We run short packing lines where people stack light cartons by hand, and the lines move every few weeks. We want a collaborative palletizing robot arm on a movable cart that finds cartons by camera, picks them and stacks them beside itself.

1. Quantity is 600 a year. Build cost should stay under €14,000 each.
2. Payload is 5 kg at the tool face, gripper included. Cartons weigh up to 3 kg and are 300 mm deep. They are held by a side face of at least 250 × 200 mm and turned to suit the stack.
3. The tool face, pointing outward, reaches 800 mm from the base's centre line at 650 to 1,050 mm above the floor. Every joint runs at 180°/s.
4. The tool face follows ISO 9409-1-50-4-M6. The tool connector is M8 with eight pins.
5. The arm runs on 48 V and draws 350 W in the mean, from a 100 to 240 V socket. There is no compressed air.
6. If power fails, the arm holds its pose and keeps the carton. It restarts from any pose without a homing run.
7. It works beside people. Contact stays within ISO/TS 15066, it stops when someone comes near, and an emergency stop is in reach on the side away from the cartons.
8. The arm is protected to IP54.
9. The cart stands unbolted with the loaded arm stretched over any side. Below the arm it fits within 700 × 560 mm, and the arm's base is 650 to 850 mm above the floor. The total is at most 150 kg, for our tail lifts.
10. It carries our 32-inch screen (710 × 420 mm, 4.8 kg, VESA 100), which may overhang, and a 350 × 600 mm notice.
11. A failed joint is exchanged on site with hand tools.

# The design

**What a carton held at arm's length asks**

The gripper comes to about 1.3 kg and puts its cups 179 mm in front of the tool face. A 3 kg carton, 300 mm deep, then has its centre 329 mm out. That is 4.3 kg in all, but on a longer lever than 5 kg at the tool face. This is the governing load.

**Layout choices**

| Choice | Taken | Rejected | Why it loses |
|---|---|---|---|
| Arm | six hinges in series | four-axis palletizing linkage | it keeps the tool level, so it can't face a carton's side and then turn it |
| Joint sizes | three large, three small | six large | 3 kg more in each wrist joint adds 9 × 9.81 × 0.8 = 71 N m at the shoulder |
| Holding brake | dropped bolt and toothed star | spring-applied friction disc | its coil must lift about 170 N; the bolt's lifts 0.5 N at most |
| Vacuum | pump on the gripper | pump in the cart | its hose would share the wrists' 8 mm bores with the wires |
| Cart foot | 20 mm steel plate | 5 mm plate | 35 kg less ballast; the shoulder's peak torque could then tip the cart |

The links measure 430 and 368.5 mm between axes, and the tool face lies 107 mm from the last wrist centre. Pointing outward, it reaches 430 + 368.5 + 107 = 905 mm in the arm's plane.

**Torque, joint by joint**

The masses are estimates: 4.6 kg for a large joint, 1.6 kg for a small one. With the arm level and stretched, and the tool tilted about 24° for the longest lever, the moment about the shoulder is 12.3 kg m × 9.81 = 121 N m.

| Joint | Holding load, N m | Rated / peak, N m | Brake at its weakest, N m |
|---|---|---|---|
| Base | none; it only accelerates | 116 / 204 | 140 |
| Shoulder | 121 | 116 / 204 | 140 |
| Elbow | 53 | 116 / 204 | 140 |
| Wrists 1 and 2 | 17 and 16 | 14 / 36 | 22 |
| Wrist 3 | small; the carton is centred | 14 / 36 | 22 |

The large motor gives 1.45 N m × 100 × 0.8 = 116 N m. The small motor could hold 46 N m, so its gear sets the limit. That rating is a cycle average: with the carton aboard half the time, the cubic mean is about 13.7 N m. On estimated masses and without acceleration that's too close to call: the parts have to be weighed and the real cycle summed, and above 14 N m the wrists need a larger gear, since pauses don't lower this mean.

The large crossed roller bearing takes 218 N m of tilt. The shoulder's 204 N m peak, with the side force of the accelerating arm about 50 mm above the base joint's bearing, comes close to that, so the controller's acceleration limit protects this bearing too. Among the small ones wrist 1's is worst off: with the tool pointing along its axis it sees 2.1 kg m × 9.81 = 21 N m, which its supplier must confirm.

At 100:1, 180°/s means 3,000 rpm at the motor.

**One cartridge in two sizes**

Each joint is a cartridge of output flange, strain wave gear, motor, brake and encoders, screwed to a shoulder inside a T-shaped housing. The barrels are 122 and 80 mm in diameter. A hollow shaft carries the wires.

One magnet ring turns with the motor. A thin tube brings the output angle back to a second ring, and one board reads both. The joint therefore knows its angle within one turn at switch-on. The base and wrists 2 and 3 turn ±360°, so for them the controller also stores which turn they are in.

Without power, a spring drops a hardened bolt between the star's four teeth. The star slips between dry linings at 1.65 N m (large) or 0.26 N m (small), so the stop doesn't overload the gear. The price is movement: up to a quarter motor turn, or 0.9° at each joint. Shoulder, elbow and wrist 1 together let the stretched tool drop by up to 0.0157 × (905 + 475 + 107) = 23 mm. That holds only if the motors lower each joint onto its bolt. Left to fall, the shoulder gains 121 × 0.0157 = 1.9 J, and its brake at its weakest slips on by 1.9 / (140 − 121) = 0.1 rad, 90 mm at the tool face. The controller must therefore drop the bolts and lower the joints before it cuts the 48 V. Against a falling arm the shoulder's brake has only 140 − 121 = 19 N m to spare, so a 2 kJ buffer in the control unit keeps the controller, its stop contactors and the 48 V up until the motors have stopped it. With shoulder, elbow and wrist 1 all falling at 180°/s, the carton's centre moves at (1.23 + 0.80 + 0.44) × 3.14 = 7.8 m/s, and the rest of the arm is slower. The shoulder's peak leaves 204 − 121 = 83 N m, so the stop takes about 12.3 × 7.8 / 83 = 1.2 s at most. With 20 A at 48 V for the arm and 100 W for the rest, that asks 1,060 × 1.2 = 1,270 J; what is left allows for gentler stops and the lowering.

**Seams that open with a spanner**

Links meet on a spigot and ten bolts in keyholes: push on, twist 9°, tighten from outside. Ten M5 bolts at 4 N m give about 4 kN each. With friction 0.15 on a 50 mm radius they hold 300 N m, above the 204 N m peak. A plastic ring and a stretched rubber band close the seam.

**Holding the carton**

Eight 26 mm cups at 0.45 bar hold 24 N each. The upper row, 140 mm above the lower, resists 4 × 24 × 0.14 = 13 N m. The carton asks 3 × 9.81 × 0.15 = 4.4 N m. Against sliding, friction of about 0.5 on cardboard gives 8 × 24 × 0.5 = 96 N for 29 N of weight. Air runs through the bores of the gripper's extrusions. The release valve stays shut without power. Cardboard leaks, so a small battery on the gripper must run the pump until someone takes the carton; it adds to the wrists' load, where the cubic mean leaves only 14 − 13.7 = 0.3 N m, so its mass must be checked against that.

**A cart that stays upright**

The castors stand 400 mm apart across the narrow way. At 420 mm they'd right 12 N m more, but swung outward they'd make the rolling cart about 575 mm wide, 15 mm too much. Arm and screen tip with about 130 N m. The budgeted 119 kg and the 3 kg carton right 122 × 9.81 × 0.20 = 239 N m. At the shoulder's 204 N m peak only 25 N m would remain, so the controller limits acceleration. Turning the base at 180°/s with the arm stretched pulls outward with 12.3 × 3.14² = 121 N, 0.88 m above the floor: another 107 N m on top of the 130, which leaves 2 even without acceleration. So the controller must slow stretched moves too, or the cart needs more ballast.

**Materials and processes at 600 a year**

| Pieces | Material | Process | What it asks of the shape |
|---|---|---|---|
| Housings, upper arm, forearm | aluminium A356 | gravity die casting round sand cores | even walls; stock on machined faces |
| Base foot | aluminium A356 | sand casting | milled faces top and bottom |
| Output flanges, carriers, hubs | aluminium 6061-T6 | turning | concentric steps |
| Motor shafts | steel 42CrMo4 | turning, hardening, grinding | seal tracks smaller than the bearing bore |
| Caps | PC-ABS | injection moulding | 2° draft |
| Brake stars | wear steel 450 HB | laser cutting, grinding | flat faces |
| Cart panels, controller case | steel DC01 | laser cutting, bending | 1.5 mm sheet |
| Deck, floor plate | steel S235 | laser cutting, tapping | flat plates |
| Legs, screen post | aluminium 6063-T6 | sawn extrusion | screw core in the section |

The cost aim settles the housings. Two designs serve six joints, so each runs at 1,800 a year and pays for a die. Milling them from solid would turn most of each block into chips. The cart's sheet parts need no tools of their own.

Strength isn't critical in the links. The shoulder's peak puts 204,000 / 23,400 = 9 MPa in the upper arm's 88 mm waist, and the elbow's puts 204,000 / 12,500 = 16 MPa in the forearm's 66 mm tube; A356-T6 bears about 60 MPa in fatigue.

**Bought parts and wiring**

Reducers, motors, bearings, control unit, scanner, pump, cups and castors are bought. At 48 V the arm takes 350 / 48 = 7.3 A. One power pair and one data pair run from board to board through the hollow shafts.

The camera's cable runs outside, with one loop at the elbow and one at the shoulder. It ends at a radio on the base joint's cap, so no outside cable crosses the turning base.

**Building and exchanging**

Cartridges are built on the bench, where each brake's slip torque is set, then screwed into their housings, given their drive boards and tested. The cart's frame comes first, then the arm from the base upward, with wires fed through at each seam. Controller, panels, screen and notice follow. A failed joint comes out between two seams once its cap is off and its plugs are pulled.

**Check against the brief**

| Need | Verdict |
|---|---|
| 1 Cost | not costed; shared joints, castings and untooled sheet serve it, the second scanner works against it |
| 2 Payload, cartons | shoulder 4% over its continuous rating at full stretch, wrists 1 and 2 above theirs while carrying; both well under peak. For long holds there the controller lowers the shoulder onto its dropped bolt, by up to 0.0157 × 905 = 14 mm at the tool face, and the brake's 140 N m carry the 121 N m; the wrists' gears carry 17 N m even with theirs dropped, which the supplier must confirm; cycling to be tested for heat. The gripper covers 224 × 168 mm of the 250 × 200 mm face: met. Finding cartons with the camera at wrist 1: to be tested |
| 3 Reach, speed | met: 905 mm; at 800 mm it covers 583 to 1,177 mm height. 180°/s stays open for the base with the arm stretched, until the cart's stability allows it. Speed under load to be tested |
| 4 Tool interfaces | met: four M6 on a 50 mm circle, 63 mm rim, 31.5 mm recess, 6 mm dowel; M8 socket with eight pins |
| 5 Supply | 48 V, an inlet for 100 to 240 V and no air: met; 350 W to be tested |
| 6 Power failure | from standstill, pose held after up to 23 mm of drop, provided the controller lowers the joints onto their bolts; a moving arm is first stopped on the buffer: to be tested. Keeping the carton is missed until the gripper has its battery, whose running time and mass have to be worked out. Restart without homing relies on the stored turn count: to be tested, as is vacuum leakage |
| 7 People | emergency stop on the far side, 650 mm above the floor, where ISO 13850 asks for 600 to 1,700: met. Contact forces to be tested; at (1.38 + 0.95 + 0.59) × 3.14 = 9.2 m/s, at the far edge of a held carton with shoulder, elbow and wrist 1 turning together, they'd be too high, so the controller must slow the arm before anyone is in reach. The base joint and the screen post shade the single scanner, and the arm itself can cross its plane, so people can come near unseen: missed; two scanners low on opposite corners must replace it; their seats, clear of the castors' stems and the notice, and their fields round the stack have to be worked out, and stopping is then to be tested |
| 8 IP54 | to be tested |
| 9 Stability | met at rest, 239 against 130 N m; in motion it depends on limits to acceleration and to the stretched arm's speed, which have to be worked out |
| 9 Size, mass | 631 × 500 mm standing, base at 760 mm: met. While it rolls, castors swung outward take the width to about 555 mm: met. Mass is budgeted at 119 kg; the cart's pieces as sized suggest about 135 kg, to be weighed |
| 10 Screen, notice | met: VESA 100 plate on the post, 350 × 600 mm notice on the cart's side |
| 11 Exchange | spanner and hex keys; to be tried on site |

Two compromises remain. The screen, scanner and notice stand within the arm's sweep, so software narrows the joint ranges on this cart. The camera's loops can snag, so safe work beside people is missed here too: each loop needs its own plug that pulls apart before it drags anyone along; a clip grips the cable between them. The plugs' release force and their places on the loops have to be worked out.

The gripper's battery, the two low scanners and the loops' plugs aren't in the model below yet, and that keeps me from releasing it.

design.py (build123d, millimetres) builds the pieces and their assembly, and ends with product, the parts list, where each made piece names the folder of its shop programs. Its other words: bodies: what moves as one, the first standing still; joins: how the copies of a body hold; joints: a tree, each at 0 in the pose drawn; stops: copies that meet at the end of a range; couples: gears, screws, belts and cables; springs: their two ends; order: each copy with the way it comes from, and how far; show: about six seconds of the product at work; limbs: a latch, tab or flap that bends as part of its piece; yearly: how many are made in a year; spec: the ratings, loads, sizes and flows of such a product; drives: what moves each axis; tools: tool points with their payload; harnesses: wires and cables with their ends, holds and runs, cut to length. Part 1 of 4:

FILE: design.py
import functools
import math

from build123d import *


# ---------------------------------------------------------------- axes
DECK = 760  # floor to mounting face
SHOULDER_HEIGHT, UPPER_ARM, FOREARM, TOOL_REACH = 120, 430, 368.5, 107
HEADING, LEAN, ELBOW_BEND, WRIST_BEND, WRIST_TURN, TOOL_TURN = 47.5, 30, 76.5, 104, 42, 3
RATIO, SPEED, FULL_TURN, FOLD = 100, 180, 360, 175

# ---------------------------------------------------------------- joint modules
# A module's Z runs from its output face to its cap
RING_TOP, FLANGE_TOP, GEAR_FOOT, MOUTH, BARREL_FOOT, HUB_TOP = 6, 8, 10, 13, 15, 18
SPIGOT_LENGTH, REGISTER_DEPTH, PORT_BOLTS, TWIST, PIN_ANGLE, PIN_DEPTH, PIN_LENGTH, PIN_PLAY = 3, 4, 10, 9, 37.5, 5, 8, 0.2
BAND_WALL, BAND_GRIP, GLIDE_WALL, SEAM_GAP = 1.2, 1.3, 0.8, 0.2
CAP_SLANT, CAP_WALL, CAP_DISH, CAP_DRAFT, CAP_BOSS, CAP_SLEEVE, SLEEVE_DEPTH = 7, 2.5, 1, 2, 9, 5.5, 1.2
GASKET, GASKET_GAP, GASKET_HOLE = 1.5, 1, 5.6  # closed-cell EPDM sponge: about 90 N squeeze the large one by a third
FIT, SLIDE, BOND, LEAD_IN, LIP_SQUEEZE = 0.03, 0.02, 0.06, 0.5, 1  # play of a pilot, of a hub and of a bonded seat comes off the shaft
STACK, END_WINDING, WAVE_WASHER, TUBE_FOOT, PILLAR_STUD, SET_SCREW, TIE_HOLE = 17, 5, 0.6, 5, 6, 4, 3
POLE, TRACK_PITCH, READER_GAP = 1.28, 3.6, 1.4  # iC-MU: width of a master pole, master to nonius track, and the chip's height with 0.45 of air
# Heights above the motor carrier's back
BRAKE_SEAT, FRICTION, LINING, STAR, BRAKE_SPRING, SHIM = -0.5, 1, 0.5, 2, 1.5, 0.5
STAR_FOOT, SLIP_FOOT, SLIP_FREE = BRAKE_SEAT + FRICTION + LINING, BRAKE_SEAT + 2 * (FRICTION + LINING) + STAR, 3  # 0.05 of shim moves the slip torque by 3%
LOWER_PILLAR, UPPER_PILLAR, BOARD, CHORD, PILLAR_ANGLES = 20, 12, 1.6, 11, (106, 152, 208, 254)
MOTOR_HUB, MOTOR_SCREWS, SHAFT_END, TUBE_BEARING, ENCODER_RING, OUTPUT_SCREWS, OUTPUT_HUB, TUBE_END, LINER_END = 8, 10.2, 12, 4, 1.6, 28, 30, 32, 33.2
LINER_FOOT, BEAD_TOP, BEAD_PLAY = OUTPUT_HUB + 0.3, TUBE_END - 1, 0.15
MOTOR_RING, OUTPUT_RING, DRIVE_BOARD = LOWER_PILLAR - READER_GAP - ENCODER_RING, LOWER_PILLAR + BOARD + READER_GAP, LOWER_PILLAR + BOARD + UPPER_PILLAR
STAR_TEETH, BRAKE_STROKE, BUSH_TOP, BUSH_LENGTH, BOLT_STEM, BOLT_HEAD, BOLT_NECK, PLUNGER_STUD = 4, 3, 0.5, 8, 7.5, 4, 3, 3.5
SOLENOID_D, SOLENOID_LENGTH, SOLENOID_BORE, SOLENOID_EAR, POLE_CONE = 11, 20, 11, 9, 1.7
STEM_PLAY, PLUNGER_PLAY, SOLENOID_FLOAT = 0.08, 0.3, 0.7  # the bush alone guides the bolt; the solenoid floats on its screws until its cone has centred it
# The 6 V coil gets 12 V for 0.2 s: 6 W pull 1.05 N cold and 0.69 N at 80 C, against 0.35 N of spring and weight. Half duty then holds 1 N against 0.5
COIL_OHMS, HOLD_DUTY, HOT_PULL = 24, 0.5, 0.69
BOLT_LIFTED = BUSH_TOP + BRAKE_STROKE
PIN_SPRING, SPRING_D, SPRING_WIRE, SPRING_PRELOAD = LOWER_PILLAR - BOLT_LIFTED - BOLT_HEAD, 5.4, 0.32, 5.5  # the spring gives 0.43 N lifted, 0.28 N dropped
POLES, XT30_POLES = (1, 2), (2, 1)  # pins of plus and minus on the 48 V plugs; the XT30's housing marks pin 2 as plus


class Large:
    """J1 to J3: size 25 strain wave gear, motor 85 x 27."""
    name, barrel, end, room, centre, port, rim, top, crown = "Large", 122, 118, 112, 75, 68, 131, 154, 7
    spigot, bolt, bolt_length, bolt_circle, keyhole, pin, port_ring, neck = 88, 5, 16, 100, 10, 3, 13, 86
    mouth, pilot, shoulder, cap_circle = 109, 91, 6, 107
    mount, mount_length, mount_count, mount_circle, tie_length = 4, 20, 12, 100, 16
    out, out_length, out_count, out_circle, hub, hub_pilot = 6, 16, 8, 46, 60, 26
    gear, gear_neck, gear_flange, gear_pilot, race, seal, teeth = 93, 89, 108, 72, 78, 85, 63
    race_top, flange_foot, gear_top, cam_foot, cam_top, plate_top, carrier_seat = 30, 40, 48, 42, 51, 52, 57
    journal, bearing, bearing_width, inner_ring, shaft_seal, seal_width, front_bearing, boss = 25, 37, 7, 28.8, 32, 4, 58, 44
    stator, stator_bore, rotor_bore, carrier, rear_bearing, back = 85, 52, 28, 90, 89, 98
    tube, tube_bore, tube_end, shaft_bore, nose, nose_seal, track, tail = 19, 15, 17, 20, 22, 28, 24, 23
    liner_bead = 16.4
    circlip, groove = 1.2, 22  # DIN 471
    lining, slip_force, slip_torque = 31, 170, 1.65  # dry, friction 0.35; 15% of drift leave 1.4 to 1.9 N m: the loaded arm asks 1.22, the gear bears 2.04
    star, star_hub, tooth, brake_pin, stem, head, bush = 64.4, 38, 10, 35.5, 5, 11, 8  # at full speed the star's 0.3 J strike with 2.3 kN: 380 MPa in the stem
    pole_pairs, encoder, encoder_bore, bits = 64, 55, 35, 20
    pillar_circle, lead_circle, lead_angle, lead_slot, encoder_board, drive_board, flare = 78, 74, -34, (16, 8), 86, 104, 46
    tube_plug, tube_can, wrist_plug = (-35, 0), (-33, -11.2), (-33, 11.2)
    port_plug, port_can, brake_plug, motor_plug, encoder_plug, reader_plug = 33, 22, 15, -21.4, -39, -34  # along the chord
    motor_gauge, motor_amps, bundle, bus_poles = 18, 9, 5.2, XT30_POLES
    motor_leads, brake_lead, encoder_lead, port_leads, tube_leads = (27, 38), 30, 22, (44, 40), (13, 23)
    rated, peak = 116, 204  # 1.45 N m x 100 x 0.8; the gear's repeated peak


class Small:
    """J4 to J6: size 14 strain wave gear, motor 54 x 27."""
    name, barrel, end, room, centre, port, rim, top, crown = "Small", 80, 78, 72, 66, 47.5, 111, 136, 5
    spigot, bolt, bolt_length, bolt_circle, keyhole, pin, port_ring, neck = 55, 3, 14, 64, 7, 2, 10, 54
    mouth, pilot, shoulder, cap_circle = 71, 58, 5, 67
    mount, mount_length, mount_count, mount_circle, tie_length = 3, 16, 9, 64, 12
    out, out_length, out_count, out_circle, hub, hub_pilot = 4, 16, 6, 27, 37, 16
    gear, gear_neck, gear_flange, gear_pilot, race, seal, teeth = 56, 54, 70, 44, 42, 48, 36
    race_top, flange_foot, gear_top, cam_foot, cam_top, plate_top, carrier_seat = 24, 33, 39, 35, 41, 42, 46
    journal, bearing, bearing_width, inner_ring, shaft_seal, seal_width, front_bearing, boss = 17, 26, 5, 19.9, 24, 3, 47, 30
    stator, stator_bore, rotor_bore, carrier, rear_bearing, back = 54, 32, 19, 57, 76, 83
    tube, tube_bore, tube_end, shaft_bore, nose, nose_seal, track, tail = 11, 8, 10, 12, 14, 20, 16, 15
    liner_bead = 9.6
    circlip, groove = 1, 14.3  # DIN 471
    lining, slip_force, slip_torque = 21, 40, 0.26  # 0.22 to 0.3 N m with drift: the loaded wrist asks 0.17, the gear bears 0.36
    star, star_hub, tooth, brake_pin, stem, head, bush = 39.4, 25, 7, 22, 3, 8, 6
    pole_pairs, encoder, encoder_bore, bits = 32, 29, 16, 19
    pillar_circle, lead_circle, lead_angle, lead_slot, encoder_board, drive_board, flare = 49, 43, -48, (12, 8), 56, 70, 32
    tube_plug, tube_can = (-21, 0), (-25.5, -7.2)
    port_plug, port_can, brake_plug, motor_plug, encoder_plug, reader_plug = 17.6, 24.8, 11, -14.5, -25, -20
    motor_gauge, motor_amps, bundle, bus_poles = 22, 1.1, 3.8, POLES
    motor_leads, brake_lead, encoder_lead, port_leads, tube_leads = (24, 31), 14, 22, (30, 33), (6, 17)
    rated, peak = 14, 36  # the gear's average and repeated peak


# ---------------------------------------------------------------- links
BASE_D, BASE_FOOT, BASE_CIRCLE, BASE_ROOM, BASE_THROAT, SCALLOP, SCALLOP_CIRCLE = 158, 12, 140, 110, 83, 36, 156
BASE_DOWEL, DOWEL_DEPTH, DOWEL_SLOT = 8, 9, 10
BASE_HEIGHT, BASE_WASHER = SHOULDER_HEIGHT - Large.centre, 1.6
SOCKET_FACE, SOCKET_HEIGHT, SOCKET_BAY, PLUG_END = 62, 17, 40, 72  # the socket's flange lies wholly on the milled flat
CAST_WALL, WAIST = 4.5, 88
UPPER_LENGTH = UPPER_ARM - 2 * Large.port
FOREARM_D, ELBOW_DEPTH = 66, 68
FOREARM_LENGTH = FOREARM - Small.port
# Round sections of the elbow, each from (x, z) on the outside of the bend to (x, z) on its inside; z from the forearm's axis
ELBOW_ROWS = [(-59, 68, 59, 68), (-59, 45, 59, 63), (-55, 20, 60, 58), (-43, -5, 62, 53.5), (-21, -25, 66, 49.5), (9, -37, 72, 46),
              (42, -40, 82, 42), (76, -38, 97, 37.5), (110, -34.5, 119, 34.5), (144, -33, 147, 33), (178, -33, 178, 33)]
LAMP_DECK, LAMP_TOP, LAMP_WALL, LAMP_BOARD, LAMP_POST, LAMP_SCREWS, BUTTON_D = 140, 150, 2, 56, 2, 36, 42
RADIO, RADIO_BEVEL, RADIO_AT = (30, 120, 20), 17, -24
RADIO_STEM, STEM_LENGTH, STEM_AT = 9, 4, (0, 20)
KEY_WELL, KEY_HOLE, SWITCH_HEIGHT, SWITCH_GAP = 147, 3.4, 2.5, 0.3
TOOL_FACE = Small.centre - TOOL_REACH
TOOL_RIM, TOOL_RECESS, TOOL_CIRCLE, TOOL_STEP, TOOL_PIN = 63, 31.5, 50, 6, 6  # ISO 9409-1-50-4-M6
TOOL_FLOOR, TOOL_PORTS, TOOL_SEAT, TOOL_BOARD, TOOL_SCREWS, TOOL_SPACER = -25, -15, 37, 53, 42, 4
SOCKET_ANGLE, BUTTON_ANGLES = 288, (108, 216)
TOOL_LINE, LINE_WIDTH, LINE_DEPTH = TOOL_FACE + TOOL_STEP + 3, 0.6, 0.3

# ---------------------------------------------------------------- gripper; its Z is the tool's, 0 at the adapter's back, and its X points down
ADAPTER, ADAPTER_D, ADAPTER_RECESS, ADAPTER_SLOT, BOLT_SEAT = 18, 70, 3, 2, 7.5
MANIFOLD, BAR_SPAN = (28, 14), 140
BEAM, SUCTION_BAR, BEAM_SCREWS, BEAM_BACK = (166, *MANIFOLD), (MANIFOLD[0], 224, MANIFOLD[1]), (50, 16), ADAPTER - ADAPTER_SLOT
BEAM_FRONT, GALLERY, BEAM_SLOT, ADAPTER_PIN = BEAM_BACK + BEAM[2], BEAM_BACK + BEAM[2] / 2, BEAM[1] + PIN_PLAY, TOOL_PIN + 0.1
STRUT, STRUT_BORE, STRUT_SCREWS, STRUT_THREAD = (20, 20, 122), 8, (13, 13), 13
AIR_WAY, PLUG_DEPTH, SEAL_SEAT, SEAL_DEPTH, SEAL_CORD = 4, 8, 11, 1.2, 1.5
CUP_D, CUP_LENGTH, CUP_STEM, CUP_COUNT, CUP_PITCH = 26, 16, 4.5, 4, 60
VALVE, VALVE_AT, VALVE_SLANT, VALVE_PEG, PEG_D, PEG_HOLE = (26, 14, 94), (BAR_SPAN / 2, 3), 14, (-9, 0), 3, 3.5  # it passes wrist 2 at 14
GAUGE, GAUGE_BEZEL, GAUGE_STEM = (28, 26, 30), 2.5, 5
PUMP, PUMP_SCREWS, PUMP_SEAT = (28, 90, 32), 18, 4

# ---------------------------------------------------------------- camera and cable guides; each place is an angle round the link and a distance along it
CAMERA, CAMERA_FOOT, CAMERA_LENS, CAMERA_GLAND, CAMERA_AT, CAMERA_YAW = (22, 22, 22), 1.5, (14, 8), 4, (248, 335), 45
CABLE_D, GUIDE_STAND, GUIDE_D, GUIDE_LENGTH, SADDLE, STRAP_WIDTH, STRAP = 4, 28, 14, 8, 14, 5, 1.2
FOREARM_GUIDE_AT, UPPER_GUIDE_AT, GUIDE_TURN, GUIDE_RISE = (292, 284), (270, 242), 35, 22

# ---------------------------------------------------------------- cart
DECK_SIZE, DECK_MIDDLE, DECK_PLATE, DECK_CORNER = (540, 320), 108, 12, 25
LEG, LEG_X, LEG_Y, LEG_HOLES, FRONT_HOLE = 40, (-136, 316), 134, (130, 415, 610, 720), 374
CASTOR, FLOOR_PLATE, SHEET, PANEL_LAP = 82, 20, 1.5, 10
FLOOR_SIZE, FLOOR_CORNER, CASTOR_INSET = (600, 500), 40, 50  # swung outward, the castors stay within 560 across
LEG_FOOT, LEG_HEAD, CART_MIDDLE, LEG_SPAN = CASTOR + FLOOR_PLATE, DECK - DECK_PLATE, sum(LEG_X) / 2, LEG_X[1] - LEG_X[0]
CONTROLLER, CONTROLLER_PROUD, DOOR, END_LIP = (410, 270, 235), 31, 19, 12  # wide, high and deep; it stands out in front of the legs
CONTROL_UNIT, UNIT_SCREWS, END_VENTS = (380, 220, 180), (340, 160), 8
HINGE_D, HINGE_PIN, HINGE_HALF, CASE_LEAF, DOOR_LEAF, HINGE_SPAN, DOOR_SWING = 7, 4, 15, 8, 14, 200, 123
LOCK_AT, LOCK_HOLE, LOCK_FLATS, LOCK_PLAY = (187, 571), 12, 10.6, 0.2
SPINDLE, SPINDLE_THREAD, CAM_SQUARE, CAM_WIDTH, CAM_SHEET, CAM_REACH = 7, 8, 4.5, 10, 2, 14
DOOR_VENT, DOOR_SIGHTS, SIGHT_HOLE = (187, 509), [(-181, 599), (101, 535)], 4
SHELF, SHELF_LIP, FRONT_SIDE, FRONT_LIP, FRONT_RECESS = 470, 68, 27, 15, 3
SHELF_DEPTH, SHELF_FIXINGS, SHELF_OPENING, OPENING_AT = 304, (360, 140), (50, 160), (140, -42)
STOP_BOX, STOP_AT, STOP_SCREWS, STOP_GLAND, MUSHROOM, STOP_STROKE = (68, 68, 53), (10, 650), 48, 18, 40, 4  # on the far side panel
GROMMET, GROMMET_HEIGHT = 50, 190
ANTENNA_D, ANTENNA_HEIGHT, ANTENNA_AT = 44, 12, (-50, 340)  # on the far side panel
HANDLE_D, HANDLE_REACH, HANDLE_BEND, HANDLE_HOLES = 10, 58, 16, LEG_HOLES[2:]
PLACARD, PLACARD_TOP, PLACARD_SHIFT, PLACARD_SPACER = (350, 600, 5), 765, -5, 12
RAIL, RAIL_WALL, STAY, STAY_AT, STAY_SCREWS = (360, 8, 10), 1.4, (46, 144), (-145, 27), 60
SCANNER, SCANNER_AT, SCANNER_SCREWS = 80, (-119, -100), 50
MOUSE_AT = (222, -82)
POST_AT, POST, POST_HOLES, VESA, VESA_PLATE = (355, 120), 565, (445, 525), 100, 6  # VESA 100
MONITOR, MONITOR_Y, POST_PIN = (710, 420, 42), 215, 13
POST_DOWEL = (POST_AT[0], POST_AT[1] - POST_PIN)
MONITOR_Z = DECK + sum(POST_HOLES) / 2

PITCH = {2.5: 0.45, 3: 0.5, 4: 0.7, 5: 0.8, 6: 1, 8: 1.25, 12: 1.75}
CLEAR = {2.5: 2.7, 3: 3.4, 4: 4.5, 5: 5.5, 6: 6.6, 8: 9}
CORE = {2.5: 2.05, 3: 2.5, 4: 3.3, 5: 4.2, 6: 5, 8: 6.8, 12: 10.2}
HEAD_BORE = {3: 6.5, 6: 11}
UP, DOWN = (Align.CENTER, Align.CENTER, Align.MIN), (Align.CENTER, Align.CENTER, Align.MAX)
HERE, FLIP, TO_X = Location(), Rot(180, 0, 0), Rot(0, 90, 0)


# ---------------------------------------------------------------- shared features
def polar(d, angle):
    return d / 2 * math.cos(math.radians(angle)), d / 2 * math.sin(math.radians(angle))


def circle(d, count, start=0):
    return [polar(d, start + 360 * k / count) for k in range(count)]


def grid(width, height, middle=(0, 0)):
    return [(middle[0] + x * width / 2, middle[1] + y * height / 2) for x in (-1, 1) for y in (-1, 1)]


def radial(r, angle, z):
    """A place on a barrel, its Z pointing outward."""
    return Rot(0, 0, angle) * Pos(r, 0, z) * TO_X


def chamfered(points):
    """A closed outline of (r, z); a third number chamfers that corner."""
    out = []
    for before, corner, after in zip(points[-1:] + points, points, points[1:] + points[:1]):
        if len(corner) == 2:
            out.append(corner)
            continue
        for other in (before, after):
            share = corner[2] / math.dist(corner[:2], other[:2])
            out.append(tuple(c + (o - c) * share for c, o in zip(corner[:2], other)))
    return out


def half_section(points, place=HERE):
    with BuildSketch(Plane(place * Plane.XZ.location)) as sketch:
        with BuildLine():
            Polyline(chamfered(points), close=True)
        make_face()
    return sketch.sketch


def rods(d, z0, z1, spots=((0, 0),), place=HERE, mode=Mode.ADD):
    with Locations([place * Pos(x, y, min(z0, z1)) for x, y in spots]):
        Cylinder(d / 2, abs(z1 - z0), align=UP, mode=mode)


def holes(d, z0, z1, spots=((0, 0),), place=HERE):
    rods(d, z0, z1, spots, place, Mode.SUBTRACT)


def tapped(d, z0, z1, spots, place=HERE):
    """Blind threads from z0 to z1, drilled two pitches deeper."""
    holes(d, z0, z1, spots, place)
    holes(CORE[d], z0, z1 + math.copysign(2 * PITCH[d], z1 - z0), spots, place)


def cones(d0, d1, z0, z1, spots=((0, 0),), place=HERE, mode=Mode.SUBTRACT):
    with Locations([place * Pos(x, y, z0) for x, y in spots]):
        Cone(d0 / 2, d1 / 2, z1 - z0, align=UP, mode=mode)


def turned(points):
    with BuildPart() as piece:
        revolve(half_section(points), Axis.Z)
    return piece.part


def ring(bore, outside, z0, z1):
    return turned([(bore / 2, z0), (outside / 2, z0), (outside / 2, z1), (bore / 2, z1)])


def port_place(s):
    return radial(s.port, 0, s.centre)


def rim_place(s):
    return Pos(0, 0, s.rim) * Rot(0, -CAP_SLANT, 0)


def rim_height(s, x):
    return s.rim + x * math.tan(math.radians(CAP_SLANT))


def cap_seat(s, x):
    return rim_height(s, x) + GASKET_GAP + CAP_WALL


def sleeve_foot(s, x):
    return rim_height(s, x) - SLEEVE_DEPTH


def seam_seat(s):
    return s.end / 2 - BAND_WALL - GLIDE_WALL


def stack_foot(s):
    return s.rear_bearing - 1 - END_WINDING - STACK


def port_thread(s):
    return s.bolt_length - FLANGE_TOP + 2 * PITCH[s.bolt]


def out_seat(s):
    return s.out + 0.5 - SPIGOT_LENGTH


def bolt_spots(s):
    return circle(s.bolt_circle, PORT_BOLTS, 180 / PORT_BOLTS)


def pin_spots(s):
    return [polar(s.bolt_circle, PIN_ANGLE)]


def mount_spots(s):
    return circle(s.mount_circle, s.mount_count, 180 / s.mount_count)


def tie_spots(s):
    return circle(s.mount_circle, 3)


def out_spots(s):
    return circle(s.out_circle, s.out_count)


def cap_spots(s):
    return circle(s.cap_circle, 3)


def pillar_spots(s):
    return [polar(s.pillar_circle, angle) for angle in PILLAR_ANGLES]


def solenoid_spots(s):
    return [(s.brake_pin, y) for y in (-SOLENOID_EAR, SOLENOID_EAR)]


def lead_spot(s):
    return polar(s.lead_circle, s.lead_angle)


def reader_circle(s):
    """A reader straddles the ring's master track and the nonius track inside it."""
    return 2 * s.pole_pairs * POLE / math.pi - TRACK_PITCH


def tube_tie(s):
    return -s.tube / 2 - 3


BASE_BOLTS, BASE_PINS = circle(BASE_CIRCLE, 4, 45), circle(BASE_CIRCLE, 2, 90)
TOOL_BOLTS, TOOL_PINS = circle(TOOL_CIRCLE, 4, 45), [polar(TOOL_CIRCLE, 180)]
BEAM_SPOTS, STRUT_SPOTS, PUMP_SPOTS = grid(*BEAM_SCREWS), grid(*STRUT_SCREWS), circle(PUMP_SCREWS, 2, 90)
CUP_SPOTS = [(0, (k - (CUP_COUNT - 1) / 2) * CUP_PITCH) for k in range(CUP_COUNT)]
LEG_SPOTS = [(x, y) for x in LEG_X for y in (-LEG_Y, LEG_Y)]
CASTOR_SPOTS = grid(*(size - 2 * CASTOR_INSET for size in FLOOR_SIZE), (CART_MIDDLE, 0))
SCANNER_SPOTS = [(SCANNER_AT[0] + x, SCANNER_AT[1] + y) for x, y in circle(SCANNER_SCREWS, 2)]
STAY_SPOTS = [(STAY_AT[0] + x, STAY_AT[1] + y) for x, y in circle(STAY_SCREWS, 2, 90)]


def cut_port(s, place=HERE):
    """The face that a keyholed flange is bolted to: H7 register, ten threads and the locating pin's hole."""
    holes(s.spigot, 0, -REGISTER_DEPTH, place=place)
    cones(s.spigot, s.spigot + 2 * LEAD_IN, -LEAD_IN, 0, place=place)
    tapped(s.bolt, 0, -port_thread(s), bolt_spots(s), place)
    holes(s.pin, 0, -PIN_DEPTH - 1, pin_spots(s), place)


def arc_slots(s, width, angles, place):
    with BuildSketch(Plane(place)) as sketch:
        for angle in angles:
            with BuildLine(mode=Mode.PRIVATE):
                path = CenterArc((0, 0), s.bolt_circle / 2, angle, TWIST)
            SlotArc(path, width)
    return sketch.sketch


def cut_keyholes(s, place=HERE):
    """The flange passes over the bolts' heads and is twisted home against the locating pin."""
    angles = [(k + 0.5) * 360 / PORT_BOLTS for k in range(PORT_BOLTS)]
    way = Plane(place).z_dir
    extrude(arc_slots(s, CLEAR[s.bolt], angles, place), FLANGE_TOP, dir=way, mode=Mode.SUBTRACT)
    holes(s.keyhole, 0, FLANGE_TOP, [polar(s.bolt_circle, angle + TWIST) for angle in angles], place)
    extrude(arc_slots(s, s.pin + PIN_PLAY, [PIN_ANGLE], place), PIN_LENGTH - PIN_DEPTH + 0.5, dir=way, mode=Mode.SUBTRACT)


def flange_rim(s):
    """Spigot, bright ring and band seat of a keyholed flange."""
    spigot = (s.spigot - FIT) / 2
    return [(spigot, -SPIGOT_LENGTH, LEAD_IN), (spigot, 0), (s.end / 2, 0, 0.3), (s.end / 2, RING_TOP), (seam_seat(s), RING_TOP), (seam_seat(s), FLANGE_TOP)]


def link_end(s):
    """A link's keyholed flange, with the groove for bolt heads and spanner behind it."""
    return flange_rim(s) + [(s.neck / 2, FLANGE_TOP), (s.neck / 2, MOUTH), (seam_seat(s), MOUTH), (seam_seat(s), BARREL_FOOT)]


# ---------------------------------------------------------------- housings, caps and seams
def housing_skin(s):
    """Barrel and side port, running out past all three machined faces."""
    with BuildPart() as skin:
        with BuildSketch(Plane.XZ.rotated((0, 0, 180))):
            with BuildLine():
                swell = (s.barrel / 2, s.centre - 12)
                Polyline((s.end / 2 - 0.4, 5), (0, 5), (0, s.top), (s.barrel / 2, s.top), swell)
                TangentArc(swell, (s.end / 2 - 0.4, 5), tangent=(0, -1))
            make_face()
        revolve(axis=Axis.Z)
        rods(s.end, -s.port, 8, place=port_place(s))
        fillet(skin.edges(Select.NEW), 3)
    return skin.part


def housing_room(s, stock=0):
    """The cored inside; stock stays on the bores and the shoulder's face."""
    ledge = s.carrier_seat + s.shoulder + 1
    throat, wide = s.spigot / 2 - 1.5, s.room / 2 - 3
    with BuildPart() as room:
        revolve(half_section([(0, 8), (throat, 8), (throat, -s.port_ring), (wide, -s.port_ring - 8), (wide, -s.port), (0, -s.port)], port_place(s)),
                Axis((0, 0, s.centre), (1, 0, 0)))
        holes(s.end + 1, 0, ledge)
        Box(0.6 * s.end, s.barrel, ledge, align=UP, mode=Mode.SUBTRACT)
        revolve(half_section([(0, 5), (s.mouth / 2 - stock, 5), (s.mouth / 2 - stock, s.carrier_seat - stock), (s.pilot / 2 - stock, s.carrier_seat - stock),
                              (s.pilot / 2 - stock, ledge), (s.room / 2, ledge, 0.8), (s.room / 2, s.top), (0, s.top)], Rot(0, 0, 180)), Axis.Z)
        with BuildSketch(Plane(Pos(0, 0, -12) * rim_place(s))):
            with PolarLocations(s.cap_circle / 2 + 4, 3):
                SlotCenterToCenter(8, CAP_BOSS - 1)
        extrude(amount=50, dir=(0, 0, 1), mode=Mode.SUBTRACT)
    return room.part


def housing(s):
    skin, room = housing_skin(s), housing_room(s)
    lip = seam_seat(s) - SEAM_GAP / 2
    with BuildPart() as piece:
        add(skin)
        add(room, mode=Mode.SUBTRACT)
        split(bisect_by=Plane(rim_place(s)), keep=Keep.BOTTOM)
        split(bisect_by=Plane(port_place(s)), keep=Keep.BOTTOM)
        revolve(half_section([(0, 0), (s.barrel, 0), (s.barrel, BARREL_FOOT), (lip, BARREL_FOOT), (lip, MOUTH), (0, MOUTH)]), Axis.Z, mode=Mode.SUBTRACT)
        cones(s.mouth + 2 * LEAD_IN, s.mouth, MOUTH, MOUTH + LEAD_IN)
        cut_port(s, port_place(s))
        seat = s.carrier_seat + s.shoulder
        holes(CLEAR[s.mount], s.carrier_seat, seat, mount_spots(s))
        holes(2 * s.mount, seat, seat + 1, mount_spots(s))
        for x, y in cap_spots(s):
            tapped(3, rim_height(s, x) + 1, rim_height(s, x) - 8, [(x, y)])
            holes(CAP_SLEEVE, rim_height(s, x) + 1, sleeve_foot(s, x), [(x, y)])
    return piece.part


def make_large_housing():
    return housing(Large)


def make_small_housing():
    return housing(Small)


def cap_radius(s, z):
    return s.barrel / 2 - (z - s.rim) * math.tan(math.radians(CAP_DRAFT))


def cap_form(s, inset, lamp):
    """The outside of a cap, or with inset its inside. The lamp cap ends in a deck and a spigot for the light ring."""
    foot, top = s.rim - 15, (LAMP_DECK if lamp else s.top) - inset
    with BuildPart() as form:
        cones(2 * (cap_radius(s, foot) - inset), 2 * (cap_radius(s, top) - inset), foot, top, mode=Mode.ADD)
        if not lamp:
            fillet(form.edges().sort_by(Axis.Z)[-1], s.crown - inset)
            dish = s.cap_circle - CAP_BOSS - 3
            cones(dish - 4, dish, top - CAP_DISH, top)
        elif inset:
            fillet(form.edges().sort_by(Axis.Z)[-1], CAP_WALL / 2)
        else:
            r = cap_radius(s, top) - LAMP_WALL - 0.1
            revolve(half_section([(r, top), (r + 0.03, top - 1), (s.barrel, top - 1), (s.barrel, top)]), Axis.Z, mode=Mode.SUBTRACT)
    return form.part


def cap_room(s, lamp):
    form = cap_form(s, CAP_WALL, lamp)
    with BuildPart() as room:
        add(form)
        with BuildSketch(Plane.XY.offset(s.rim - 16)):
            with PolarLocations(s.cap_circle / 2 + 4, 3):
                SlotCenterToCenter(8, CAP_BOSS - 0.4)
        extrude(amount=50, taper=-1, mode=Mode.SUBTRACT)
    return room.part


def sleeve():
    top = SLEEVE_DEPTH + GASKET_GAP + 1
    return turned([(0, 0), (CAP_SLEEVE / 2 - 0.15, 0), (CAP_SLEEVE / 2 - 0.05, top), (0, top)])


def screw_wells(s):
    with BuildPart() as wells:
        for x, y in cap_spots(s):
            cones(5.8, 6.8, cap_seat(s, x), cap_seat(s, x) + 40, [(x, y)], mode=Mode.ADD)
            cones(CLEAR[3] - 0.2, CLEAR[3], sleeve_foot(s, x), cap_seat(s, x), [(x, y)], mode=Mode.ADD)
    return wells.part


def cap(s, lamp=False):
    """Three sleeves pass through the gasket's eyes into the housing: they locate both, and the screws tighten on them."""
    form, room, stop, wells = cap_form(s, 0, lamp), cap_room(s, lamp), sleeve(), screw_wells(s)
    with BuildPart() as piece:
        add(form)
        add(room, mode=Mode.SUBTRACT)
        split(bisect_by=Plane(rim_place(s)).offset(GASKET_GAP), keep=Keep.TOP)
        with Locations([(x, y, sleeve_foot(s, x)) for x, y in cap_spots(s)]):
            add(stop)
        add(wells, mode=Mode.SUBTRACT)
        if lamp:
            cones(5.2, 5, LAMP_DECK, LAMP_DECK + LAMP_POST, circle(LAMP_SCREWS, 2), mode=Mode.ADD)
            holes(1.7, LAMP_DECK - CAP_WALL, LAMP_DECK + LAMP_POST, circle(LAMP_SCREWS, 2))
            cones(25.8, 26, LAMP_DECK - CAP_WALL, LAMP_DECK)
    return piece.part


def make_large_cap():
    return cap(Large)


def make_small_cap():
    return cap(Small)


def make_lamp_cap():
    return cap(Small, lamp=True)


ON_CAP = Rot(0, 0, -HEADING) * Pos(RADIO_AT, 0, Large.top)
RADIO_PORT = Pos(RADIO[0] / 2 - 9, 0) * radial(RADIO[1] / 2, 90, RADIO[2] / 2)


def make_turret_cap():
    """The large cap, drilled for the radio's stem."""
    moulding = cap(Large)
    with BuildPart() as piece:
        add(moulding)
        holes(RADIO_STEM, 0, -2 * CAP_WALL, [STEM_AT], ON_CAP)
    return piece.part


def make_radio():
    with BuildPart() as piece:
        Box(*RADIO, align=UP)
        chamfer(piece.edges().filter_by(Axis.Y).group_by(Axis.Z)[-1].sort_by(Axis.X)[0], RADIO_BEVEL)
        rods(RADIO_STEM - 0.1, 0, -STEM_LENGTH, [STEM_AT])
        holes(8, 0, -7, place=RADIO_PORT)
    return piece.part


def light_ring_form(inset):
    foot, top = LAMP_DECK - 1, LAMP_TOP - inset
    with BuildPart() as form:
        cones(2 * (cap_radius(Small, foot) - inset), 2 * (cap_radius(Small, top) - inset), foot, top, mode=Mode.ADD)
        fillet(form.edges().sort_by(Axis.Z)[-1], Small.crown + 1 - inset)
    return form.part


def light_ring_room():
    """Three hollow bosses stand on the cap's screw wells and wall them off from the lamp."""
    form = light_ring_form(LAMP_WALL)
    with BuildPart() as room:
        add(form)
        with BuildSketch(Plane.XY.offset(LAMP_DECK)):
            with PolarLocations(Small.cap_circle / 2 + 4, 3):
                SlotCenterToCenter(8, CAP_BOSS + 0.4)
        extrude(amount=LAMP_TOP - LAMP_DECK, taper=-1, mode=Mode.SUBTRACT)
        cones(5, 4.7, LAMP_DECK, KEY_WELL, cap_spots(Small), mode=Mode.ADD)
    return room.part


def make_light_ring():
    """A key reaches the cap's captive screws through it, so that the lamp comes off whole."""
    form, room = light_ring_form(0), light_ring_room()
    with BuildPart() as piece:
        add(form)
        add(room, mode=Mode.SUBTRACT)
        cones(BUTTON_D + 0.4, BUTTON_D + 0.6, LAMP_TOP - LAMP_WALL, LAMP_TOP)
        cones(KEY_HOLE, KEY_HOLE + 0.2, KEY_WELL, LAMP_TOP, cap_spots(Small))
    return piece.part


def make_pause_button():
    """A rubber key, bonded under the light ring by its brim; its stem presses the switch on the lamp board."""
    r, brim, stem = BUTTON_D / 2, LAMP_TOP - LAMP_WALL, LAMP_DECK + LAMP_POST + BOARD + SWITCH_HEIGHT + SWITCH_GAP
    return turned([(0, stem), (2, stem), (2.2, brim + 0.8), (r - 1.8, brim + 0.6), (r - 1.5, brim - 1), (r + 3, brim - 1), (r + 3, brim), (r, brim),
                   (r - 0.1, LAMP_TOP + 0.3, 0.5), (0, LAMP_TOP + 0.6)])


def gasket_spots(s):
    return [(x / math.cos(math.radians(CAP_SLANT)), y) for x, y in cap_spots(s)]


def gasket(s):
    with BuildPart() as piece:
        rods(s.barrel - 0.6, 0, GASKET)
        holes(s.room + 0.6, 0, GASKET)
        rods(CAP_BOSS + 1, 0, GASKET, gasket_spots(s))
        holes(GASKET_HOLE, 0, GASKET, gasket_spots(s))
    return piece.part


def make_large_gasket():
    return gasket(Large)


def make_small_gasket():
    return gasket(Small)


def band(s):
    """Rubber band at its moulded size; it is stretched over the glide ring and shut in between flange and barrel."""
    return ring(s.end - 2 * BAND_WALL - BAND_GRIP, s.end, RING_TOP, BARREL_FOOT - SEAM_GAP)


def make_large_band():
    return band(Large)


def make_small_band():
    return band(Small)


def glide_ring(s):
    """A strip wrapped round the seam, over the bolt heads."""
    with BuildPart() as piece:
        rods(2 * (seam_seat(s) + GLIDE_WALL), RING_TOP, BARREL_FOOT - SEAM_GAP)
        holes(2 * seam_seat(s), RING_TOP, BARREL_FOOT)
        with Locations((seam_seat(s), 0, RING_TOP)):
            Box(6, 1, BARREL_FOOT, align=UP, mode=Mode.SUBTRACT)
    return piece.part


def make_large_glide_ring():
    return glide_ring(Large)


def make_small_glide_ring():
    return glide_ring(Small)


# ---------------------------------------------------------------- base, links and tool flange
def base_form(side):
    with BuildPart() as form:
        with BuildSketch(Plane.XZ) as section:
            with BuildLine():
                Polyline((0, side[0][1]), *side, (0, side[-1][1]), close=True)
            make_face()
            fillet(section.vertices().filter_by(lambda v: 1 < v.Y < BASE_HEIGHT - 1), 6)
        revolve(axis=Axis.Z)
    return form.part


def base_skin(stock=0):
    r, neck = BASE_D / 2, Large.end / 2
    return base_form([(r, -stock), (r - 0.4, BASE_FOOT + 3), (neck + 0.3, BASE_HEIGHT - 12), (neck, BASE_HEIGHT + stock)])


def base_room(past=0):
    throat = BASE_THROAT / 2
    return base_form([(BASE_ROOM / 2, -past), (BASE_ROOM / 2 - 0.5, BASE_HEIGHT - 24), (throat, BASE_HEIGHT - 14), (throat, BASE_HEIGHT + past)])


def make_base():
    skin, room = base_skin(), base_room()
    with BuildPart() as piece:
        add(skin)
        add(room, mode=Mode.SUBTRACT)
        cut_port(Large, Pos(0, 0, BASE_HEIGHT))
        holes(SCALLOP, BASE_FOOT, BASE_HEIGHT, circle(SCALLOP_CIRCLE, 4, 45))
        holes(CLEAR[8], 0, BASE_FOOT, BASE_BOLTS)
        holes(BASE_DOWEL, 0, DOWEL_DEPTH, BASE_PINS[:1])
        with BuildSketch():
            with Locations(BASE_PINS[1]):
                SlotOverall(DOWEL_SLOT, BASE_DOWEL + FIT, rotation=90)  # the second dowel only clocks the base
        extrude(amount=DOWEL_DEPTH, mode=Mode.SUBTRACT)
        with BuildSketch():
            with Locations((SOCKET_FACE + SOCKET_BAY / 2, 0)):
                RectangleRounded(SOCKET_BAY, SOCKET_BAY, 6.5)
        extrude(amount=BASE_HEIGHT, mode=Mode.SUBTRACT)
        holes(20, 0, -24, place=radial(SOCKET_FACE, 0, SOCKET_HEIGHT))  # M20 x 1.5 for the M23 socket
    return piece.part


def flare(s, waist, length, place):
    """Half section of a link from its flange, through the collar, into the tube."""
    with BuildSketch(Plane(place * Plane.XZ.location)) as sketch:
        with BuildLine():
            collar = (s.end / 2, BARREL_FOOT + 2)
            Polyline((waist / 2, s.flare), (waist / 2, length), (0, length), (0, BARREL_FOOT), (s.end / 2, BARREL_FOOT), collar)
            Bezier(collar, (s.end / 2, (BARREL_FOOT + s.flare) / 2), (waist / 2, BARREL_FOOT + 10), (waist / 2, s.flare))
        make_face()
    return sketch.sketch


UPPER_END = Pos(0, 0, UPPER_LENGTH) * FLIP
FOREARM_END = Pos(FOREARM_LENGTH, 0, -ELBOW_DEPTH) * Rot(0, -90, 0)
FOREARM_AXIS = Axis((0, 0, -ELBOW_DEPTH), (1, 0, 0))
UPPER_THROAT, FOREARM_THROAT = Large.neck - 2 * CAST_WALL - 1, Small.neck - 2 * CAST_WALL - 1


def upper_arm_room(past):
    throat, r = UPPER_THROAT / 2, WAIST / 2 - CAST_WALL
    end = [(0, -past), (throat, -past), (throat, BARREL_FOOT + 3), (r + 2, BARREL_FOOT + 10), (r, Large.flare - 4)]
    return turned(end + [(x, UPPER_LENGTH - z) for x, z in reversed(end)])


def make_upper_arm():
    room = upper_arm_room(SPIGOT_LENGTH)
    with BuildPart() as piece:
        for place in (HERE, UPPER_END):
            revolve(flare(Large, WAIST, UPPER_LENGTH / 2, place), Axis.Z)
            revolve(half_section([(0, -SPIGOT_LENGTH), *link_end(Large), (0, BARREL_FOOT)], place), Axis.Z)
        add(room, mode=Mode.SUBTRACT)
        for place in (HERE, UPPER_END):
            cut_keyholes(Large, place)
    return piece.part


@functools.cache
def elbow(inset):
    with BuildPart() as body:
        for x0, z0, x1, z1 in ELBOW_ROWS:
            outer, inner = Vector(x0, 0, z0 - ELBOW_DEPTH), Vector(x1, 0, z1 - ELBOW_DEPTH)
            across = inner - outer
            with BuildSketch(Plane((outer + inner) / 2, -across, Vector(0, 1, 0).cross(across))):
                Circle(across.length / 2 - inset)
        loft()
    return body.part


FOREARM_TUBE = FOREARM_LENGTH - ELBOW_ROWS[-1][0]


def forearm_room(past):
    bend, r = elbow(CAST_WALL), FOREARM_D / 2 - CAST_WALL
    with BuildPart() as room:
        add(bend)
        split(bisect_by=Plane.XY.offset(-Large.port_ring - 1.5), keep=Keep.BOTTOM)
        rods(Large.spigot - 5, -Large.port_ring - 3, past)
        revolve(half_section([(0, -past), (FOREARM_THROAT / 2, -past), (FOREARM_THROAT / 2, BARREL_FOOT + 3), (r, BARREL_FOOT + 10), (r, FOREARM_TUBE),
                              (0, FOREARM_TUBE)], FOREARM_END), FOREARM_AXIS)
    return room.part


def make_forearm():
    bend, room = elbow(0), forearm_room(SPIGOT_LENGTH)
    with BuildPart() as piece:
        add(bend)
        revolve(flare(Small, FOREARM_D, FOREARM_TUBE, FOREARM_END), FOREARM_AXIS)
        revolve(half_section([(0, -SPIGOT_LENGTH), *link_end(Small), (0, BARREL_FOOT)], FOREARM_END), FOREARM_AXIS)
        add(room, mode=Mode.SUBTRACT)
        cut_port(Large)
        cut_keyholes(Small, FOREARM_END)
    return piece.part


TOOL_SOCKET = radial(TOOL_SEAT, SOCKET_ANGLE, TOOL_PORTS)
TOOL_BUTTONS = [radial(TOOL_SEAT, angle, TOOL_PORTS) for angle in BUTTON_ANGLES]
TOOL_FLANGE = [(0, TOOL_FACE + TOOL_STEP), (TOOL_RECESS / 2, TOOL_FACE + TOOL_STEP), (TOOL_RECESS / 2, TOOL_FACE, LEAD_IN), ((TOOL_RIM - FIT) / 2, TOOL_FACE, LEAD_IN),
               ((TOOL_RIM - FIT) / 2, TOOL_FACE + TOOL_STEP), (Small.end / 2, TOOL_FACE + TOOL_STEP, 1.5), (Small.end / 2, 0, 0.3), (Small.spigot / 2, 0, LEAD_IN),
               (Small.spigot / 2, TOOL_FLOOR), (0, TOOL_FLOOR)]


def make_tool_flange():
    groove = ring(Small.end - 2 * LINE_DEPTH, Small.barrel, TOOL_LINE, TOOL_LINE + LINE_WIDTH)
    with BuildPart() as piece:
        revolve(half_section(TOOL_FLANGE), Axis.Z)
        add(groove, mode=Mode.SUBTRACT)
        cut_port(Small)
        tapped(6, TOOL_FACE, TOOL_FACE + 10, TOOL_BOLTS)
        holes(TOOL_PIN, TOOL_FACE, TOOL_FACE + 7, TOOL_PINS)
        tapped(2.5, TOOL_FLOOR, TOOL_FLOOR - 5, circle(TOOL_SCREWS, 2))
        for place, thread in zip((TOOL_SOCKET, *TOOL_BUTTONS), (8, 12, 12)):  # M8 x 0.5, M12 x 0.75
            holes(thread, 0, -12, place=place)
            holes(thread + 4, 0, 3, place=place)
    return piece.part


# ---------------------------------------------------------------- drive cartridge: turned pieces
def flange_profile(s):
    return flange_rim(s) + [(s.hub / 2, FLANGE_TOP), (s.hub / 2, GEAR_FOOT), ((s.hub_pilot - FIT) / 2, GEAR_FOOT), ((s.hub_pilot - FIT) / 2, HUB_TOP, LEAD_IN),
                            (s.tube / 2, HUB_TOP, LEAD_IN), (s.tube / 2, TUBE_FOOT), (s.tube_bore / 2, TUBE_FOOT), (s.tube_bore / 2, -SPIGOT_LENGTH, 3)]


def output_flange(s):
    with BuildPart() as piece:
        revolve(half_section(flange_profile(s)), Axis.Z)
        cut_keyholes(s)
        holes(CLEAR[s.out], -SPIGOT_LENGTH, GEAR_FOOT, out_spots(s))
        holes(1.5 * s.out + 2, -SPIGOT_LENGTH, out_seat(s), out_spots(s))
    return piece.part


def tube_profile(s):
    """Its foot is bonded in the output flange; its end runs in a sealed bearing on top of the motor shaft."""
    r, end, top = (s.tube - BOND) / 2, (s.tube_end - SLIDE) / 2, s.back + TUBE_END
    low, high = GEAR_FOOT + 10, s.back + SHAFT_END - 1
    return [(s.tube_bore / 2, TUBE_FOOT), (r, TUBE_FOOT, 0.3), (r, low), (s.tube / 2, low + 1), (s.tube / 2, high - 1), (end, high), (end, top, 0.3), (s.tube_bore / 2, top)]


def bead_groove(s):
    """Root diameter, foot and top of the groove that takes the liner's bead."""
    return s.liner_bead - SLIDE, s.back + LINER_FOOT - BEAD_PLAY, s.back + BEAD_TOP + BEAD_PLAY


def cable_tube(s):
    root, foot, top = bead_groove(s)
    groove = ring(root, s.tube, foot, top)
    with BuildPart() as piece:
        revolve(half_section(tube_profile(s)), Axis.Z)
        add(groove, mode=Mode.SUBTRACT)
    return piece.part


def liner_profile(s):
    bead, r, foot, top = s.liner_bead / 2, s.tube_end / 2 + 0.9, s.back + LINER_FOOT, s.back + LINER_END
    return [(bead, foot, 0.3), (r, foot), (r, top, 0.4), (s.tube_bore / 2, top, 1), (s.tube_bore / 2, s.back + TUBE_END), (bead, s.back + TUBE_END)]


def cable_liner(s):
    """A smooth mouth for the cable tube. Its bead snaps into the tube's groove, and still catches when the nylon has swollen."""
    with BuildPart() as piece:
        revolve(half_section(liner_profile(s)), Axis.Z)
        holes(s.tube_end, s.back + BEAD_TOP, s.back + TUBE_END)
    return piece.part


def gear_end(s):
    return s.cam_top + 1


def plate_profile(s):
    floor, spigot = gear_end(s) + 0.5, (s.stator - FIT) / 2
    lip, top, seat = s.shaft_seal / 2 - 0.6, s.front_bearing + s.bearing_width, (s.bearing + FIT) / 2  # F7: the bearing slides in, with retaining compound
    return [(s.gear_flange / 2, s.gear_top, 0.3), (s.gear_flange / 2, s.plate_top, 0.3), (spigot, s.plate_top), (spigot, s.carrier_seat, LEAD_IN),
            (s.boss / 2, s.carrier_seat), (s.boss / 2, top, 0.3), (seat, top, 0.3), (seat, s.front_bearing), (lip, s.front_bearing),
            (lip, floor + s.seal_width), (s.shaft_seal / 2, floor + s.seal_width), (s.shaft_seal / 2, floor, 0.3), (s.gear_pilot / 2, floor),
            (s.gear_pilot / 2, s.gear_top, LEAD_IN)]


def bearing_plate(s):
    with BuildPart() as piece:
        revolve(half_section(plate_profile(s)), Axis.Z)
        holes(CLEAR[s.mount], s.gear_top, s.plate_top, mount_spots(s))
        holes(CLEAR[3], s.gear_top, s.plate_top, tie_spots(s))
    return piece.part


def carrier_profile(s):
    pilot, land, lip = (s.pilot - FIT) / 2, s.carrier_seat + s.shoulder, s.bearing / 2 - 2
    stack_top, spring = stack_foot(s) + STACK, s.rear_bearing + s.bearing_width + WAVE_WASHER
    return [(s.gear_flange / 2, s.plate_top, 0.3), (s.gear_flange / 2, s.carrier_seat, 0.3), (pilot, s.carrier_seat), (pilot, land), (s.carrier / 2, land + 1),
            (s.carrier / 2, s.back, LEAD_IN), (lip, s.back), (lip, spring), (s.bearing / 2, spring), (s.bearing / 2, s.rear_bearing, 0.3),
            (s.stator / 2 - 1, s.rear_bearing), (s.stator / 2 - 1, stack_top), (s.stator / 2, stack_top), (s.stator / 2, s.plate_top, LEAD_IN)]


def motor_carrier(s):
    with BuildPart() as piece:
        revolve(half_section(carrier_profile(s)), Axis.Z)
        holes(CLEAR[s.mount], s.plate_top, s.carrier_seat, mount_spots(s))
        holes(3, s.plate_top, s.carrier_seat, tie_spots(s))
        holes(2.5, s.rear_bearing, s.back, pillar_spots(s) + solenoid_spots(s))
        holes(s.bush, s.rear_bearing, s.back, [(s.brake_pin, 0)])
        with BuildSketch(Plane.XY.offset(s.back)):
            with Locations(lead_spot(s)):
                SlotOverall(*s.lead_slot, rotation=s.lead_angle + 90)  # passes the motor's plug
        extrude(amount=s.rear_bearing - s.back, mode=Mode.SUBTRACT)
    return piece.part


def circlip_foot(s):
    return s.back + SLIP_FOOT + BRAKE_SPRING + SHIM


def shaft_foot(s):
    return s.race_top + 0.5


def shaft_top(s):
    return s.back + SHAFT_END


def cam_flats(s):
    return s.journal - 2.5


def tail_flats(s):
    return s.tail - 1


def ground_seats(s):
    """Diameter and ends of the inner seal's track, of the cam seat with the shaft seal's track, of the two k5 journals and of the tail."""
    return [(s.nose, shaft_foot(s), s.cam_foot - 1), (s.track - FIT, s.cam_foot, s.front_bearing - 1.2),
            (s.journal + 0.01, s.front_bearing, s.front_bearing + s.bearing_width), (s.journal + 0.01, s.rear_bearing, s.back + BRAKE_SEAT),
            (s.tail - SLIDE, s.back + BRAKE_SEAT, shaft_top(s))]


def shaft_profile(s, stock=0):
    """Both seal tracks are hardened and plunge ground, and the front bearing passes clear over them. Then rotor seat and collar, and the tail for brake and encoder."""
    nose, cam, journal, rear, tail = ([(d / 2 + stock, z) for z in ends] for d, *ends in ground_seats(s))
    rotor = (s.rotor_bore - BOND) / 2
    front, stack_top, collar = s.front_bearing + s.bearing_width, stack_foot(s) + STACK, s.rotor_bore / 2 + 1
    return [(*nose[0], LEAD_IN + stock), nose[1], *cam, *journal,
            (rotor, front), (rotor, stack_top), (collar, stack_top), (collar, stack_top + 3), (rotor, stack_top + 3), (rotor, s.rear_bearing),
            rear[0], (*rear[1], 0.3 + stock), tail[0], (*tail[1], 0.3 + stock),
            (s.shaft_bore / 2, shaft_top(s)), (s.shaft_bore / 2, shaft_foot(s))]

def motor_shaft(s):
    groove = ring(s.groove, s.journal, circlip_foot(s) - 0.1, circlip_foot(s) + s.circlip)
    with BuildPart() as piece:
        revolve(half_section(shaft_profile(s)), Axis.Z)
        add(groove, mode=Mode.SUBTRACT)
        for across, z, align in ((cam_flats(s), s.cam_top, DOWN), (tail_flats(s), s.back + BRAKE_SEAT, UP)):
            with Locations((0, 0, z)):
                with PolarLocations(across / 2 + 2, 2):
                    Box(4, s.journal, s.cam_top, align=align, mode=Mode.SUBTRACT)
    return piece.part


def brake_star(s):
    """Light and springy, since it stops dead while the shaft slips on."""
    root, tip = s.star_hub / 2 - 2, s.star / 2
    with BuildPart() as piece:
        with BuildSketch() as star:
            Circle(s.star_hub / 2)
            with PolarLocations(0, STAR_TEETH, 180 / STAR_TEETH):
                Polygon((root, -s.tooth / 2), (tip, -s.tooth / 5), (tip, s.tooth / 5), (root, s.tooth / 2), align=None)
            fillet(star.vertices(), 0.8)
            Circle(s.tail / 2 + 0.1, mode=Mode.SUBTRACT)
        extrude(amount=STAR)
    return piece.part


def friction_washer(s):
    """Keyed on the tail's flats; the dry lining that is bonded to it slips on the star."""
    with BuildPart() as piece:
        rods(s.lining, 0, FRICTION)
        with BuildSketch():
            Circle(s.tail / 2 + 0.05)
            Rectangle(tail_flats(s) + 0.1, s.journal, mode=Mode.INTERSECT)
        extrude(amount=FRICTION, mode=Mode.SUBTRACT)
    return piece.part


def bolt_profile(s, stock=0):
    r, top = (s.stem - STEM_PLAY) / 2 + stock, BOLT_HEAD + BOLT_NECK
    return [(0, -BOLT_STEM), (r, -BOLT_STEM, 0.3), (r, 0, 0.3), (s.head / 2, 0, 0.3), (s.head / 2, BOLT_HEAD, 0.3), (2.2, BOLT_HEAD), (2.2, top, 0.3), (0, top)]


def brake_bolt(s):
    """Hardened, with a ground stem that stays in its bush. The star's teeth pass the stem, and meet the head once it drops."""
    top = BOLT_HEAD + BOLT_NECK
    with BuildPart() as piece:
        revolve(half_section(bolt_profile(s)), Axis.Z)
        tapped(2.5, top, top - PLUNGER_STUD - 1, [(0, 0)])
    return piece.part


def motor_set_screws(s):
    return [radial(tail_flats(s) / 2 + SET_SCREW, angle, MOTOR_SCREWS) for angle in (0, 180)]


def output_set_screws(s):
    return [radial((s.tube_end - SLIDE) / 2 + SET_SCREW, angle, OUTPUT_SCREWS) for angle in (0, 90)]


def motor_hub_profile(s):
    """Its lip shuts the tube's bearing in against the end of the shaft; the magnet ring lies on its shoulder."""
    bore, body, pilot, lip = s.tail / 2, tail_flats(s) / 2 + SET_SCREW, (s.encoder_bore - FIT) / 2, SHAFT_END + TUBE_BEARING
    rim, top = s.encoder_bore / 2 + 4, MOTOR_RING + ENCODER_RING - 0.2
    return [(bore, MOTOR_HUB, 0.3), (body, MOTOR_HUB, 0.3), (body, lip - 1), (rim, lip - 1, 0.3), (rim, MOTOR_RING), (pilot, MOTOR_RING), (pilot, top, 0.3),
            (bore - 0.8, top), (bore - 0.8, lip), (bore, lip)]


def output_hub_profile(s):
    """Its nose stands on the bearing's inner ring, which sets the gap to the reader."""
    bore, pilot, foot, seat = s.tube_end / 2, (s.encoder_bore - FIT) / 2, SHAFT_END + TUBE_BEARING, OUTPUT_RING + ENCODER_RING
    rim, collar = s.encoder_bore / 2 + 4, bore + SET_SCREW
    return [(bore, foot, 0.3), (bore + 0.8, foot), (bore + 0.8, OUTPUT_RING + 0.2), (pilot, OUTPUT_RING + 0.2, 0.3), (pilot, seat), (rim, seat), (rim, seat + 1.4, 0.3),
            (collar, seat + 1.4), (collar, OUTPUT_HUB, 0.3), (bore, OUTPUT_HUB, 0.3)]


def encoder_hub(profile, screws):
    with BuildPart() as piece:
        revolve(half_section(profile), Axis.Z)
        for place in screws:
            holes(2.5, 1, -SET_SCREW - 1, place=place)
    return piece.part


def make_large_output_flange():
    return output_flange(Large)


def make_small_output_flange():
    return output_flange(Small)


def make_large_cable_tube():
    return cable_tube(Large)


def make_small_cable_tube():
    return cable_tube(Small)


def make_large_cable_liner():
    return cable_liner(Large)


def make_small_cable_liner():
    return cable_liner(Small)


def make_large_bearing_plate():
    return bearing_plate(Large)


def make_small_bearing_plate():
    return bearing_plate(Small)


def make_large_motor_carrier():
    return motor_carrier(Large)


def make_small_motor_carrier():
    return motor_carrier(Small)


def make_large_motor_shaft():
    return motor_shaft(Large)


def make_small_motor_shaft():
    return motor_shaft(Small)


def make_large_brake_star():
    return brake_star(Large)


def make_small_brake_star():
    return brake_star(Small)


def make_large_friction_washer():
    return friction_washer(Large)


def make_small_friction_washer():
    return friction_washer(Small)


def make_large_brake_bolt():
    return brake_bolt(Large)


def make_small_brake_bolt():
    return brake_bolt(Small)


def make_large_motor_hub():
    return encoder_hub(motor_hub_profile(Large), motor_set_screws(Large))


def make_small_motor_hub():
    return encoder_hub(motor_hub_profile(Small), motor_set_screws(Small))


def make_large_output_hub():
    return encoder_hub(output_hub_profile(Large), output_set_screws(Large))


def make_small_output_hub():
    return encoder_hub(output_hub_profile(Small), output_set_screws(Small))


def make_brake_spring():
    return ring(SPRING_D - 2 * SPRING_WIRE, SPRING_D, 0, PIN_SPRING)


# ---------------------------------------------------------------- boards
BUS_NETS, BRAKE_NETS, LAMP_NETS, BUTTON_NETS = ["+48V", "GND", "CANH", "CANL"], ["+12V", "BRAKE"], ["+5V", "GND", "LAMP", "PAUSE"], ["FREE", "POINT"]
READER_NETS = ["+5V", "GND", "SCK", "MOSI", "MISO", "CS_MOTOR", "CS_OUTPUT"]
TOOL_NETS = ["+24V", "DI1", "DI2", "DO1", "DO2", "AIN_P", "AIN_N", "GND"]
TOOL_PLUGS, TOOL_POWER = [(3, -12), (-8, 11), (-10, -7)], 12.5
NANO_PEG, NANO_PEG_BACK, NANO_PITCH = 1.7, 3.5, 2.5  # right-angle Nano-Fit header


def header_pegs(mouth, pins):
    return [(mouth[0] - NANO_PEG_BACK, mouth[1] + side * (pins - 1) * NANO_PITCH / 2) for side in (-1, 1)]


def board_outline(d, notch):
    """Round behind, cut off at a chord on the port's side, and open round the cable tube."""
    with BuildSketch() as outline:
        Circle(d / 2)
        split(bisect_by=Plane.YZ.offset(CHORD), keep=Keep.BOTTOM)
        with Locations((CHORD, 0)):
            SlotCenterToCenter(2 * CHORD, notch, mode=Mode.SUBTRACT)
    return outline.sketch


def drive_board(s):
    headers = [(s.wrist_plug, 2)] if s is Large else [(s.tube_plug, 2), ((CHORD, s.port_plug), 2), ((CHORD, s.motor_plug), 3)]
    with BuildPart() as piece:
        extrude(board_outline(s.drive_board, s.tube), BOARD)
        holes(CLEAR[2.5], 0, BOARD, pillar_spots(s))
        holes(TIE_HOLE, 0, BOARD, circle(s.bundle + TIE_HOLE, 2, 90), Pos(tube_tie(s), 0))
        holes(CAP_BOSS + 1.6, 0, BOARD, cap_spots(s))
        holes(NANO_PEG, 0, BOARD, [peg for header in headers for peg in header_pegs(*header)])
    return piece.part


def encoder_board(s):
    with BuildPart() as piece:
        extrude(board_outline(s.encoder_board, s.tube + 2), BOARD)
        holes(CLEAR[2.5], 0, BOARD, pillar_spots(s))
    return piece.part


def make_large_drive_board():
    return drive_board(Large)


def make_small_drive_board():
    return drive_board(Small)
